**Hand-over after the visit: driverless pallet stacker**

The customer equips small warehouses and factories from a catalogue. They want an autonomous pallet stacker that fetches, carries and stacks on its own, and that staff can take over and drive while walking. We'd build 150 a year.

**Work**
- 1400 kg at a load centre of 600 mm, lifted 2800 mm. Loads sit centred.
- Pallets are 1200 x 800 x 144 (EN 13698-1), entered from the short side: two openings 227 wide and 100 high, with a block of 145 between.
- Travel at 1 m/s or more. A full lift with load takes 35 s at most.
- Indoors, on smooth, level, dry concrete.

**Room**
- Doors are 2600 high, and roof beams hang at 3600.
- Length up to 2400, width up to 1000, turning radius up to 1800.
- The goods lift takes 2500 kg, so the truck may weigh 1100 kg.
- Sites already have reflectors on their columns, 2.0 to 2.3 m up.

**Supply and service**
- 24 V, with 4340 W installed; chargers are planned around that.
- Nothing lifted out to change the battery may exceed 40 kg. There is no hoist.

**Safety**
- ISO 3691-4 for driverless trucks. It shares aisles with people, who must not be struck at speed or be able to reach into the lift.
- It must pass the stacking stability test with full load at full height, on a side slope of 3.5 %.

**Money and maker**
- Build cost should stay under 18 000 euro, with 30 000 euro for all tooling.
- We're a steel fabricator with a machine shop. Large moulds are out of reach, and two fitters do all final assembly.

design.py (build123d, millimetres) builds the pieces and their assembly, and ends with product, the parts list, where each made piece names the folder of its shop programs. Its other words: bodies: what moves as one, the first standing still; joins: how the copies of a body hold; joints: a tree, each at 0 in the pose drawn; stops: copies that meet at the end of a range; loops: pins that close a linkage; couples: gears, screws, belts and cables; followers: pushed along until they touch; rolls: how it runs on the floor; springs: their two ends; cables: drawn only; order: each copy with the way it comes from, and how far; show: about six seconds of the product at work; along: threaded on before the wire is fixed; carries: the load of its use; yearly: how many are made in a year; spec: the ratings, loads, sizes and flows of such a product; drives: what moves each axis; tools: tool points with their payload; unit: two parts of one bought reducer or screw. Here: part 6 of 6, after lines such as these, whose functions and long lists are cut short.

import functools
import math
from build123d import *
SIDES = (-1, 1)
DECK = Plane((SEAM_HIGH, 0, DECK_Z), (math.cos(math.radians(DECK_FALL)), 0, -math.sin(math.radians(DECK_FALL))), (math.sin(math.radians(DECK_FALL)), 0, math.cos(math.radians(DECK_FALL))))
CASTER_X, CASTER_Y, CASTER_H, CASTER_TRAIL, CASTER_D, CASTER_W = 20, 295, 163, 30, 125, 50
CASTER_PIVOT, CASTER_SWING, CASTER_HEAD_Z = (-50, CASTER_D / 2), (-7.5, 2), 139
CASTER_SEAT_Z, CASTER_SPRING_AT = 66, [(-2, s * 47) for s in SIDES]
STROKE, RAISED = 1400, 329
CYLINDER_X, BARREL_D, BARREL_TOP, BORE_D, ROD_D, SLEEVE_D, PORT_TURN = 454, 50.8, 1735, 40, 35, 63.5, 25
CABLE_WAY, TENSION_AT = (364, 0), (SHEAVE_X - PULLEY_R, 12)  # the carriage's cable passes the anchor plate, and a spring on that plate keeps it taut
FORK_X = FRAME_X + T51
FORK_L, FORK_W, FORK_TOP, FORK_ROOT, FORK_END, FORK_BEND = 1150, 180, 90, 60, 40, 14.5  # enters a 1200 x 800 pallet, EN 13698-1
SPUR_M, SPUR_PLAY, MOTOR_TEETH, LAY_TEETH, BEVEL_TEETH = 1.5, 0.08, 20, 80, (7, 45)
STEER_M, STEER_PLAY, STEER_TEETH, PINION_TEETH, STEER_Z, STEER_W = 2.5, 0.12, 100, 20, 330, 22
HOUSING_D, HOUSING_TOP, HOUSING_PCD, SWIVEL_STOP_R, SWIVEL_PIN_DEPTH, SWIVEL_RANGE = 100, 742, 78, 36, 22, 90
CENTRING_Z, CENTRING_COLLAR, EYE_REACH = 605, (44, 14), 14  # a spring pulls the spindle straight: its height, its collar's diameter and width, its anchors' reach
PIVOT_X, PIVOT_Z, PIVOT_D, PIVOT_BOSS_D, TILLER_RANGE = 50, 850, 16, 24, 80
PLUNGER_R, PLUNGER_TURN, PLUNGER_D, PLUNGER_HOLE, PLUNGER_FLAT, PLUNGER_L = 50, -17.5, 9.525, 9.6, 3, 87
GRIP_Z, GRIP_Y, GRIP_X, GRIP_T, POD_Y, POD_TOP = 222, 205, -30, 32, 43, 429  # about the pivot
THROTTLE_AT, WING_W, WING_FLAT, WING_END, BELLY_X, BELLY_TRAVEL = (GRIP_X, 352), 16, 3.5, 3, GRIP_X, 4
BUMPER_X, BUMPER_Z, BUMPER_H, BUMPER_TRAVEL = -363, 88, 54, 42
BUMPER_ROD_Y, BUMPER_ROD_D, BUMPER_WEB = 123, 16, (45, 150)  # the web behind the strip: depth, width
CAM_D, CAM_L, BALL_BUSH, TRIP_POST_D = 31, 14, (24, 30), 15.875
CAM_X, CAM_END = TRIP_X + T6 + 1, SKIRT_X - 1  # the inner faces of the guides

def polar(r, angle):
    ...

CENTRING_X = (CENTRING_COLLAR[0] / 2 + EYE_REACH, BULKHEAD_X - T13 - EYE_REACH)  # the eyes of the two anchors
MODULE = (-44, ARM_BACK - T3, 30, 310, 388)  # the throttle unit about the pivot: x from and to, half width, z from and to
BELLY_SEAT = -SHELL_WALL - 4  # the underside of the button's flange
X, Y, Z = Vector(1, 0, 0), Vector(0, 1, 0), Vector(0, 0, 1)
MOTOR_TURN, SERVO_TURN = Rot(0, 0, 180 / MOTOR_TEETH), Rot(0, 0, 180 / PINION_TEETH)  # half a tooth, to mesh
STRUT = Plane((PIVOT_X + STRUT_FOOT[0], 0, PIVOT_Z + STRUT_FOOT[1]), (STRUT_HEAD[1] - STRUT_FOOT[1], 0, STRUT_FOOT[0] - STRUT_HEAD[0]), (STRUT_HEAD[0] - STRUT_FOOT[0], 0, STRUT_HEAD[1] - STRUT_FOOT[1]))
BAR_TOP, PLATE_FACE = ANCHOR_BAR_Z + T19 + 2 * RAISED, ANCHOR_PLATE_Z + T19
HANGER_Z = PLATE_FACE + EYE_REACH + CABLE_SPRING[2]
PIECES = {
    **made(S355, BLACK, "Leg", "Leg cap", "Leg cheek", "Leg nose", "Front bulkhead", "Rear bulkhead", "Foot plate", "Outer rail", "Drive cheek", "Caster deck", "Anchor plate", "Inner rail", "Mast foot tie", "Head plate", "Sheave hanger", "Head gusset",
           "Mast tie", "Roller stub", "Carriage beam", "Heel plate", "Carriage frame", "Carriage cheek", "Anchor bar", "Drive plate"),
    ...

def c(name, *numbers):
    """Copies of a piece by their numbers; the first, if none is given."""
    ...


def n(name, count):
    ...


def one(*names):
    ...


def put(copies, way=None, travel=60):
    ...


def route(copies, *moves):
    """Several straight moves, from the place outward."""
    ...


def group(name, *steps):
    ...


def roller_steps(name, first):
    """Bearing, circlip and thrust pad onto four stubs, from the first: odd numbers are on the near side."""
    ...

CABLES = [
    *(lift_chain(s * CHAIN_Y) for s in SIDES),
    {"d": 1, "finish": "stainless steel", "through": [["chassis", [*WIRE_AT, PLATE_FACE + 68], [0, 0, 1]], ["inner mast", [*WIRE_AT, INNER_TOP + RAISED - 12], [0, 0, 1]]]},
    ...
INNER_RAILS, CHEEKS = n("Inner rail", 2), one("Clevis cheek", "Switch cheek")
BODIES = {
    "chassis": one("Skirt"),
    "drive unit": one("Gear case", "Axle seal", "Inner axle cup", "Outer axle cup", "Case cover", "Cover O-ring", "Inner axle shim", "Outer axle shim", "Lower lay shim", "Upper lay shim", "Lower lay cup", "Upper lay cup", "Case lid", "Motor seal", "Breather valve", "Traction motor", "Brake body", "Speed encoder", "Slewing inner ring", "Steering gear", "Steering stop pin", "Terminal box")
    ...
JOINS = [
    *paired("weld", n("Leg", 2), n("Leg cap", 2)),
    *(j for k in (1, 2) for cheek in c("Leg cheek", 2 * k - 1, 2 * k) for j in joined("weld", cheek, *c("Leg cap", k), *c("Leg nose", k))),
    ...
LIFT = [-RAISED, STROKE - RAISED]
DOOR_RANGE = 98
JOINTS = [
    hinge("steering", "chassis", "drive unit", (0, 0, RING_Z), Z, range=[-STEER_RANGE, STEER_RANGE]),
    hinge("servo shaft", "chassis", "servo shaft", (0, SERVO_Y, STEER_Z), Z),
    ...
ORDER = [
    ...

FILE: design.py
    # Plugs and grommets
    put(c("Tube plug", 1, 3), -X, 20), put(c("Tube plug", 2, 4), X, 20), put(c("Lead grommet", 1), -Y, 15), put(c("Lead grommet", 2), Y, 15), put(c("Lead grommet", 4), X, 15), put(n("Bulkhead grommet", 3), X, 20), put(c("Cable bush", 1), Z, 15),
    put(one("Skirt screw"), -X, 20), put(one("Lead clip"), X, 20), put(one("Skirt nut"), X, 20),
    # Idle wheels, bumper and scanners
    *(step for k, s in enumerate(SIDES, 1) for step in (
        put(c("Load roller", k) + c("Load roller bearing", k), Z, 90), put(c("Load axle", k), s * Y, 140), put(c("Load axle circlip", 2 * k - 1), -Y, 10), put(c("Load axle circlip", 2 * k), Y, 10),
        put(c("Caster plate", k) + c("Caster fork", k) + c("Caster arm", k) + c("Caster spring", 2 * k - 1, 2 * k) + c("Caster wheel", k), -Z, 150),
        group(f"cam {k}", put(c("Bumper cam", k)), put(c("Bumper spring", k), X)),
        group(f"scanner {k}", put(c("Scanner guard", k)), put(c("Scanner base", k) + c("Scanner window", k), s * Y, 80), put(c("Scanner screw", 2 * k - 1, 2 * k), -Z, 20)),
        put([f"@scanner {k}"], s * Y), put(c("Guard screw", 2 * k - 1, 2 * k), s * Y, 20))),
    put(n("Caster screw", 8), -Z, 20),
    *(step for k, way in enumerate((-X, -X, X, X), 1) for step in (
        group(f"guide {k}", put(c("Rod guide", k)), put(c("Rod bush", k), way, 40)), put([f"@guide {k}"], way, 20), put(c("Guide screw", 3 * k - 2, 3 * k - 1, 3 * k), way, 20))),
    put(["@cam 1"], Z, 90), put(["@cam 2"], Z, 90),
    group("bumper", put(one("Bumper strip")), put(one("Bumper web") + n("Rod socket", 2), X), put(n("Bumper rod", 2), X), put(n("Cross pin", 2), Z, 40)), put(["@bumper"], -X, 220), put(c("Cross pin", 3, 4), Z, 40),
    *(put(c("Trip switch", k) + c("Trip lever", k), Z, 80) for k in (1, 2)), put(n("Switch screw", 4), Z, 20), route(one("Trip lid"), 10 * Z, -200 * X), put(n("Trip lid screw", 2), Z, 20),
    # On the bulkhead
    group("power pack", put(one("Pump block", "Pump motor", "Oil tank")), put(n("Pack bolt", 4), Z, 100), put(one("Pressure sensor"), -X, 30)),
    route(["@power pack"], 55 * Z, -400 * X), route(n("Pump screw", 2), 40 * X, 100 * Y, 400 * Z),
    route(one("Steering drive"), -30 * X, 600 * Z), route(c("Panel screw", 5, 6), -70 * X, 600 * Z),
    put(one("Traction controller"), -X, 400), put(n("Panel screw", 4), -X, 400), put(one("Branch fuses"), -X, 400), put(c("Panel screw", 16, 17), -X, 400),
    # Drive unit
    group("layshaft", put(one("Bevel pinion")), put(one("Lower lay cone"), Z, 100), put(one("Lay key"), X, 10), put(one("Lay gear"), Z, 80), put(one("Lay circlip"), Z, 20), put(one("Lay support ring"), Z, 20), put(one("Upper lay cone"), Z, 20)),
    group("cover", put(one("Case cover")), put(one("Outer axle shim"), -Y, 30), put(one("Outer axle cup"), -Y, 30), put(one("Cover O-ring"), -Y, 20), put(c("Plug washer", 1), Y, 20), put(c("Oil plug", 1), Y, 20)),
    group("motor", put(one("Case lid")), put(one("Upper lay shim"), -Z, 20), put(one("Motor seal", "Upper lay cup"), -Z, 20), put(one("Traction motor", "Traction rotor"), Z, 70), put(n("Motor screw", 4), -Z, 30),
          put(one("Motor key"), X.rotate(Axis.Z, MOTOR_TURN.orientation.Z), 10), put(one("Motor pinion"), -Z, 30), put(one("Motor circlip"), -Z, 10),
          put(one("Brake key"), X.rotate(Axis.Z, MOTOR_TURN.orientation.Z), 10), put(one("Brake body", "Brake disc"), Z, 60), put(n("Brake screw", 3), Z, 70), put(one("Speed encoder"), Z), put(n("Encoder screw", 2), Z, 20)),
    group("servo", put(one("Servo plate")), put(one("Steering servo", "Servo shaft"), Z, 70), put(n("Servo screw", 4), -Z, 30), put(one("Servo key"), X.rotate(Axis.Z, SERVO_TURN.orientation.Z), 10), put(one("Steering pinion"), -Z, 40), put(one("Servo circlip"), -Z, 10),
          put(one("Home switch"), Z, 30), put(one("Home switch nut"), Z, 40)),
    group("clamp", put(one("Cable bracket")), put(one("Cable clamp"), Y), put(n("Clamp screw", 2), Y, 30)),
    group("slewing plate", put(one("Drive plate")), put(one("Slewing outer ring", "Slewing inner ring"), -Z), put(n("Ring screw", 12), -Z)),
    group("drive", put(one("Gear case")), put(n("Case dowel", 2), Z, 20), put(one("Lower lay shim"), Z, 90), put(one("Lower lay cup"), Z, 90), put(one("Axle seal"), -Y, 20),
          put(one("Inner axle shim"), Y, 80), put(one("Inner axle cup"), Y, 80), put(one("Wheel axle"), -Y, 100), put(one("Inner axle cone"), Y, 80),
          route(c("Axle key", 1), 8 * X, 60 * Y), route(c("Axle key", 2), -8 * X, 60 * Y), put(["@layshaft"], Z, 120), put(one("Crown wheel"), Y, 70), put(one("Axle circlip"), Y, 30), put(one("Outer axle cone"), Y, 30), put(["@cover"], Y, 30), put(n("Cover screw", 6), Y, 30),
          put(one("Drive wheel"), -Y, 130), put(n("Wheel screw", 5), -Y, 30), put(["@motor"], Z, 60), put(n("Case screw", 8), Z, 30), put(c("Plug washer", 2), Y, 20), put(c("Oil plug", 2), Y, 20), put(one("Breather valve"), -Y, 20), put(["@slewing plate"], Z, 320),
          put(one("Steering gear"), Z, 280), put(one("Steering stop pin"), Z), put(n("Gear screw", 6), Z, 70), put(n("Through screw", 6), Z, 100), put(one("Terminal box"), -Y), put(n("Terminal box screw", 2), -Y),
          put(n("Servo post", 4), Z), put(["@servo"], Z, 70), put(n("Post screw", 4), Z, 70)),
    put(["@drive"], Z, 760), put(n("Plate screw", 4), Z), put(["@clamp"], Z, 400), put(n("Bracket screw", 2), Z, 20),
    # Lift
    *(put(c("Cylinder barrel", k) + c("Cylinder rod", k), Z, 1800) for k in (1, 2)),
    put(n("Cylinder nut", 2), -Z, 30), {"put": n("Hose clip", 2), "in_place": "opened"},
    *(route(c("Burst valve", k), Vector(*polar(45, 180 - s * PORT_TURN)), 280 * Z, -120 * s * Y, 460 * Z) for k, s in enumerate(SIDES, 1)),
    put(c("Anchor nut", 1, 2), Z), put(n("Chain anchor", 2), Z, 80), put(c("Anchor nut", 5, 6), -Z, 30), put(one("Wire encoder"), Z), put(n("Wire encoder screw", 2), Z, 20),
    put(c("Spring anchor", 3), Z, 20), put(one("Cable spring"), Z, 20), put(one("Cable hanger"), Z, 20),
    *(step for k in (1, 2) for step in (
        group(f"rib {k}", put(c("Fork rib", k + 1)), put(c("Fork conduit", k), Z)),
        group(f"fork {k}", put(c("Fork", k)), put(c("Fork tip", k), X), put(c("Fork nose", k), X)),
        group(f"sheave {k}", put(c("Sheave", k)), put(c("Sheave bush", k), Y, 40)))),
    group("carriage", put(one("Carriage beam")), put(one("Carriage frame"), Z), put(n("Heel plate", 2), -X), put(n("Carriage cheek", 2), -X), put(c("Roller stub", 5, 7), -Y, 20), put(c("Roller stub", 6, 8), Y, 20), put(one("Anchor bar"), -X, 100), put(one("Cable post"), Z),
          put(["@rib 1"], X), put(["@rib 2"], X), put(c("Fork rib", 1, 4), X), put(["@fork 1"], Z, 80), put(["@fork 2"], Z, 80),
          *roller_steps("Carriage roller", 5), put(c("Cable bush", 3), -Z, 15), put(c("Cable bush", 4), Z, 15), put(n("Tip sensor", 2), X), put(n("Tip sensor nut", 2), -X), put(c("Anchor nut", 3, 4), Z), put(c("Chain anchor", 3, 4), Z, 80), put(c("Anchor nut", 7, 8), -Z, 30),
          put(one("Carriage clamp"), -Y), put(n("Carriage clamp screw", 2), -Y, 40), put(one("Pallet camera", "Junction box"), -X), put(n("Camera screw", 4), -Z, 40)),
    group("mast", put(one("Head plate")), put(n("Pulley cheek", 2), -Z), put(n("Sheave hanger", 4), -Z), put(INNER_RAILS, -Z), put(n("Head gusset", 2), -X), put(one("Mast foot tie"), -X), put(one("Head band"), -X, 180),
          put(c("Roller stub", 1, 3), -Y, 20), put(c("Roller stub", 2, 4), Y, 20), *roller_steps("Mast roller", 1), put(one("Wire end"), -Z, 20),
          put(n("Keeper pin", 2), Y, 40), put(one("Cable pulley"), -Z, 100), put(one("Pulley pin"), Y, 45), put(c("Pulley circlip", 1), -Y, 10), put(c("Pulley circlip", 2), Y, 10),
          *(step for k, s in enumerate(SIDES, 1) for step in (put([f"@sheave {k}"], -Z, 160), route(c("Sheave shaft", k), 65 * s * Y, -200 * Z, -100 * s * Y, 120 * X))),
          put(c("Sheave circlip", 1, 3), -Y, 10), put(c("Sheave circlip", 2, 4), Y, 10), put(n("Shaft screw", 4), -X, 40),
          put(["@carriage"], -Z, 760)),
    put(["@mast"], Z, 1500), put(n("Rod screw", 2), Z, 40), route(one("Mast guard"), -40 * X, 80 * Z, -700 * X), put(n("Mast guard screw", 6), -X, 20),
    # Under the hood
    route(one("Harness box", "Minus bar"), -12 * X, 400 * Z), route(c("Panel screw", *range(18, 22)), -90 * X, 400 * Z),
    route(one("Battery plug", "Main fuse", "Main contactor", "Horn", "Small fuses"), -20 * X, 300 * Z), route(c("Panel screw", *range(7, 16)), -90 * X, 300 * Z),
    group("tiller tower", put(one("Tiller housing")), put(one("Swivel gate"), Z, 30), put(one("Gate pin"), Vector(*polar(-1, PLUNGER_TURN)), 30), put(n("Swivel pin", 2), Z, 20), put(c("Spindle outer ring", 1) + c("Spindle inner ring", 1), -Z, 30), put(c("Spindle outer ring", 2) + c("Spindle inner ring", 2), Z, 30),
          group("spindle", put(one("Tiller spindle")), put(c("Swivel pin", 3), -Z, 20)), put(["@spindle"], Z, 140), put(one("Spindle circlip"), -Z, 50), put(one("Tiller tower"), -Z), put(n("Housing screw", 4), -Z, 30),
          put(one("Tiller angle sensor"), -Z, 40), put(n("Angle sensor screw", 2), -Z, 20), put(one("Spindle collar"), -Z, 30), put(one("Collar screw"), -X, 20),
          put(c("Spring anchor", 1), X, 20), put(c("Spring anchor", 2), -X, 20), put(one("Centring spring"), -Z, 30)),
    put(["@tiller tower"], Z, 220), put(n("Tower screw", 4), -X, 30),
    group("console", put(one("Console")), put(one("Stop button", "Stop button head"), DECK.z_dir), put(one("Key switch", "Charging socket", "Reset button", "Battery gauge"), DECK.z_dir), put(n("Panel nut", 4), -DECK.z_dir), put(n("Gauge screw", 2), DECK.z_dir, 20)),
    put(["@console"], Z), put(n("Deck screw", 2), DECK.z_dir, 20),
    # Control box
    group("box back", put(one("Box back")), put(n("Board standoff", 6), X, 20), put(one("IO board", "Navigation computer", "DIN rail"), -X), put(n("Board screw", 6) + n("Computer screw", 4) + n("DIN rail screw", 2), -X, 20),
          put(one("Converter"), Y, 200), put(one("Safety relay"), Y, 100), put(one("Terminal block"), -Y, 250), put(one("Radio"), -Y, 100)),
    put(["@box back"], -X), put(n("Box screw", 4), -X, 20),
    group("door", put(one("Box door")), put(one("Screen", "Screen glass"), -X), put(n("Screen screw", 4), X, 20), put(one("Lock barrel"), -X), put(one("Lock nut"), X, 40)),
    group("box", put(one("Box bottom")), put(one("Door keeper"), Z), put(one("Box shell"), -X, 280), put(one("Box top"), Z), put(one("Tower lamp", "Antenna"), Z, 30), put(c("Panel nut", 5, 6), -Z, 20),
          put(n("Top gland", 5), Z, 20), put(n("Top gland nut", 5), -Z, 20), put(n("Harness gland", 2), -Z, 20), put(n("Harness gland nut", 2), Z, 20),
          put(c("Fan grille", 1), -Y), put(one("Fan"), Y), put(c("Fan grille", 2), Y), put(n("Fan screw", 4), -Y, 40), put(n("Fan nut", 4), Y, 20), put(one("Door spacer"), X),
          put(["@door"], -X), put(one("Door rod"), Z, 370), put(one("Door rod screw"), -Z, 20), put(one("Lock cam"), X, 50)),
    put(["@box"], -X, 130), put(n("Shell screw", 2), Z, 12), put(c("Shell screw", 3, 4), -Z, 12),
    # Beacons and lidar tower
    *(put(c("Beacon base", k) + c("Beacon lens", k), -X) for k in (1, 2)), put(n("Beacon screw", 4), X, 20),
    group("shelf", put(one("Shelf")), put(n("Shelf brace", 2), -Z), put(n("Post flange", 2), -Z), put(n("Flange screw", 6), Z, 20)),
    put(["@shelf"], -X, 120), put(n("Brace screw", 4), -Y, 20), put(c("Brace screw", 5, 6, 7, 8), Y, 20),
    group("lidar", put(one("Lidar platform")), put(one("Lidar bracket"), Z), put(c("Lead grommet", 3), Z, 15), put(c("Post flange", 3, 4), -Z), put(c("Flange screw", *range(7, 13)), Z, 20), put(n("Lidar post", 2), -Z), put(c("Flange set screw", 3, 4), X, 20),
          put(one("Lidar housing", "Lidar optics", "Lidar guard"), -X, 140), put(n("Lidar screw", 4), X, 20)),
    put(["@lidar"], Z, 220), put(n("Flange set screw", 2), X, 20),
    # Tiller
    group("clevis", put(one("Clevis base")), put(n("Strut lug", 2), Z), put(CHEEKS, Z), put(c("Tiller stop pin", 1, 3), -Y, 30), put(c("Tiller stop pin", 2, 4), Y, 30), put(c("Cable bush", 2), Z, 15),
          put(one("Cheek grommet", "Brake-zone switch"), Y, 20), put(one("Brake-zone switch nut"), Y, 40)),
    put(["@clevis"], Z), put(n("Clevis screw", 4), Z, 140), put(one("Swivel plunger"), Z, 190),
    group("arm", put(one("Tiller arm")), put(n("Arm nut", 2), -X), put(one("Tiller cam"), -X), put(one("Pivot boss"), Y, 80), put(one("Arm front"), -X), put(c("Pivot bush", 1), -Y, 20), put(c("Pivot bush", 2), Y, 20), route(one("Cord grip"), -7 * Y, -20 * Z, -60 * X),
          put(one("Gas spring tube", "Gas spring rod"), Z, 310), put(one("Strut head pin"), Y, 80)),
    put(["@arm"], Z, 220), put(one("Pivot pin"), Y, 110), put(c("Pivot circlip", 1), -Y, 10), put(c("Pivot circlip", 2), Y, 10), route(one("Strut foot pin"), -16.3 * Y, -120 * X),
    group("controls", put(one("Throttle unit", "Throttle shaft")), put(one("Belly spring"), Z, 40), put(one("Belly button"), Z)),
    put(["@controls"], -X, 100), route(one("Head back"), 64 * X, -500 * Y), put(n("Arm screw", 2) + n("Throttle screw", 2), X, 20), put(one("Head front"), -X), put(n("Head screw", 4), X, 30), put(c("Throttle wing", 1), -Y, 20), put(c("Throttle wing", 2), Y, 20), put(c("Wing screw", 1), -Y, 20), put(c("Wing screw", 2), Y, 20),
    # Battery, lid and hood come last, and come off again with all else in place
    *(route(c("Battery", k), 645 * Z, -900 * Y) for k in (1, 2)), route(one("Battery shelf"), 420 * Z, -900 * Y), put(n("Battery screw", 2), Z, 450),
    *(route(c("Battery", k), 365 * Z, -900 * Y) for k in (3, 4)), route(one("Battery strap"), 365 * Z, -900 * Y), put(c("Battery screw", 3, 4), Z, 450),
    group("lid", put(one("Battery lid")), put(n("Lid grommet", 2), DECK.z_dir)), route(["@lid"], 25 * Z, -800 * Y), put(c("Deck screw", 3, 4, 5, 6), DECK.z_dir, 20),
    route(one("Hood"), 20 * Z, -400 * X), put(n("Hood sleeve", 2), DECK.z_dir, 20), put(n("Hood screw", 2), DECK.z_dir, 20),
]

product = {
    "name": "Autonomous pallet stacker",
    "yearly": 150,
    "pieces": PIECES,
    "bodies": BODIES,
    "joins": JOINS,
    "joints": JOINTS,
    "stops": [
        {"joint": "lift", "at": LIFT[0], "between": ["Cylinder rod-1", "Cylinder barrel-1"]}, {"joint": "lift", "at": LIFT[1], "between": ["Cylinder rod-1", "Cylinder barrel-1"]},
        {"joint": "bumper", "at": 0, "between": ["Bumper cam-1", "Rod guide-1"]}, {"joint": "bumper", "at": BUMPER_TRAVEL, "between": ["Bumper cam-1", "Rod guide-3"]},
        *({"joint": f"caster arm {k}", "at": swing, "between": [f"Caster arm-{k}", f"Caster fork-{k}"]} for k in (1, 2) for swing in CASTER_SWING),
        {"joint": "tiller", "at": 0, "between": ["Tiller arm-1", "Tiller stop pin-1"]}, {"joint": "tiller", "at": TILLER_RANGE, "between": ["Tiller arm-1", "Tiller stop pin-3"]},
        {"joint": "tiller swivel", "at": -SWIVEL_RANGE, "between": ["Swivel pin-3", "Swivel pin-1"]}, {"joint": "tiller swivel", "at": SWIVEL_RANGE, "between": ["Swivel pin-3", "Swivel pin-2"]},
        {"joint": "belly button", "at": 0, "between": ["Belly button-1", "Head back-1"]}, {"joint": "belly button", "at": BELLY_TRAVEL, "between": ["Belly button-1", "Throttle unit-1"]},
        {"joint": "door", "at": 0, "between": ["Box door-1", "Door keeper-1"]}, {"joint": "door", "at": DOOR_RANGE, "between": ["Box door-1", "Box shell-1"]},
    ],
    "loops": [{"between": ["gas spring rod", "tiller post"], "at": list(STRUT.origin), "axis": list(Y)}],
    "couples": [
        {"follows": "servo shaft", "drive": "steering", "ratio": -STEER_TEETH / PINION_TEETH, "between": ["Steering pinion-1", "Steering gear-1"]},
        {"follows": "layshaft", "drive": "traction", "ratio": BEVEL_TEETH[1] / BEVEL_TEETH[0], "between": ["Bevel pinion-1", "Crown wheel-1"], "unit": True},
        {"follows": "rotor", "drive": "layshaft", "ratio": -LAY_TEETH / MOTOR_TEETH, "between": ["Motor pinion-1", "Lay gear-1"]},
        {"follows": "carriage", "drive": "lift", "ratio": 1, "cable": True},
    ],
    "followers": [*({"joint": f"trip lever {k}", "between": [f"Trip lever-{k}", f"Bumper cam-{k}"], "toward": 1} for k in (1, 2)), {"joint": "plunger", "between": ["Swivel plunger-1", "Swivel gate-1"], "toward": -1}],

    "springs": [
        *({"copy": f"Bumper spring-{k}", "from": ["bumper", [CAM_X + CAM_L, s * BUMPER_ROD_Y, BUMPER_Z]], "to": ["chassis", [CAM_END, s * BUMPER_ROD_Y, BUMPER_Z]]} for k, s in enumerate(SIDES, 1)),
        *({"copy": f"Caster spring-{2 * k - 2 + j}", "from": [f"caster arm {k}", [CASTER_X + x, s * CASTER_Y + y, CASTER_SEAT_Z]], "to": [f"caster fork {k}", [CASTER_X + x, s * CASTER_Y + y, CASTER_HEAD_Z]]}
          for k, s in enumerate(SIDES, 1) for j, (x, y) in enumerate(CASTER_SPRING_AT, 1)),
        {"copy": "Centring spring-1", "from": ["tiller post", [CENTRING_X[0], 0, CENTRING_Z]], "to": ["chassis", [CENTRING_X[1], 0, CENTRING_Z]]},
        {"copy": "Cable spring-1", "from": ["chassis", [*TENSION_AT, PLATE_FACE + EYE_REACH]], "to": ["chassis", [*TENSION_AT, HANGER_Z]]},
        {"copy": "Belly spring-1", "from": ["tiller", [PIVOT_X + BELLY_X, 0, PIVOT_Z + MODULE[4]]], "to": ["belly button", [PIVOT_X + BELLY_X, 0, PIVOT_Z + POD_TOP + BELLY_SEAT]]},
    ],
    "drives": [
        {"joint": "traction", "by": ["Traction motor-1", "Traction rotor-1"], "rated": 120, "peak": 300, "speed": 655, "brake": True},  # 5.1 N m x 25.7 x 0.92
        {"joint": "steering", "by": ["Steering servo-1", "Servo shaft-1"], "rated": 230, "peak": 500, "speed": 60},  # 1.27 N m x 40 x 5 x 0.9
        {"joint": "lift", "by": ["Cylinder barrel-1", "Cylinder rod-1"], "rated": 36000, "peak": 45000, "speed": 50, "brake": True},  # two bores of 40 at 145 and 180 bar, 7.5 l/min; no brake but the check valve holds the load
    ],
    "tools": [{"on": "Fork-1", "at": [FORK_X + 600, 0, FORK_TOP + 2 * RAISED], "payload_kg": 1400}],
    "carries": [{"on": n("Fork", 2), "newtons": 13730}],
    "rolls": {"along": [1, 0, 0], "wheels": [["traction", "Drive wheel-1"], *([f"{name.lower()} {k}", f"{name}-{k}"] for name in ("Load roller", "Caster wheel") for k in (1, 2))], "driven_by": "traction"},
    "cables": CABLES,
    "order": ORDER,
    "show": [
        {"move": {"lift": LIFT[0]}, "seconds": 1},
        {"move": {"traction": 330}, "seconds": 1.2},
        {"move": {"lift": LIFT[1]}, "seconds": 2},
        {"move": {"lift": 0, "traction": 0}, "seconds": 1.6},
        {"move": {"steering": 75, "tiller": 60, "tiller swivel": 75}, "seconds": 0.8},
        {"move": {"steering": -75, "tiller swivel": -75}, "seconds": 1},
        {"move": {"steering": 0, "tiller": 0, "tiller swivel": 0}, "seconds": 0.8},
    ],
    "spec": {"size": [2087, 896, 2300], "grams": 930000, "volts": 24, "watts": 4340},
}
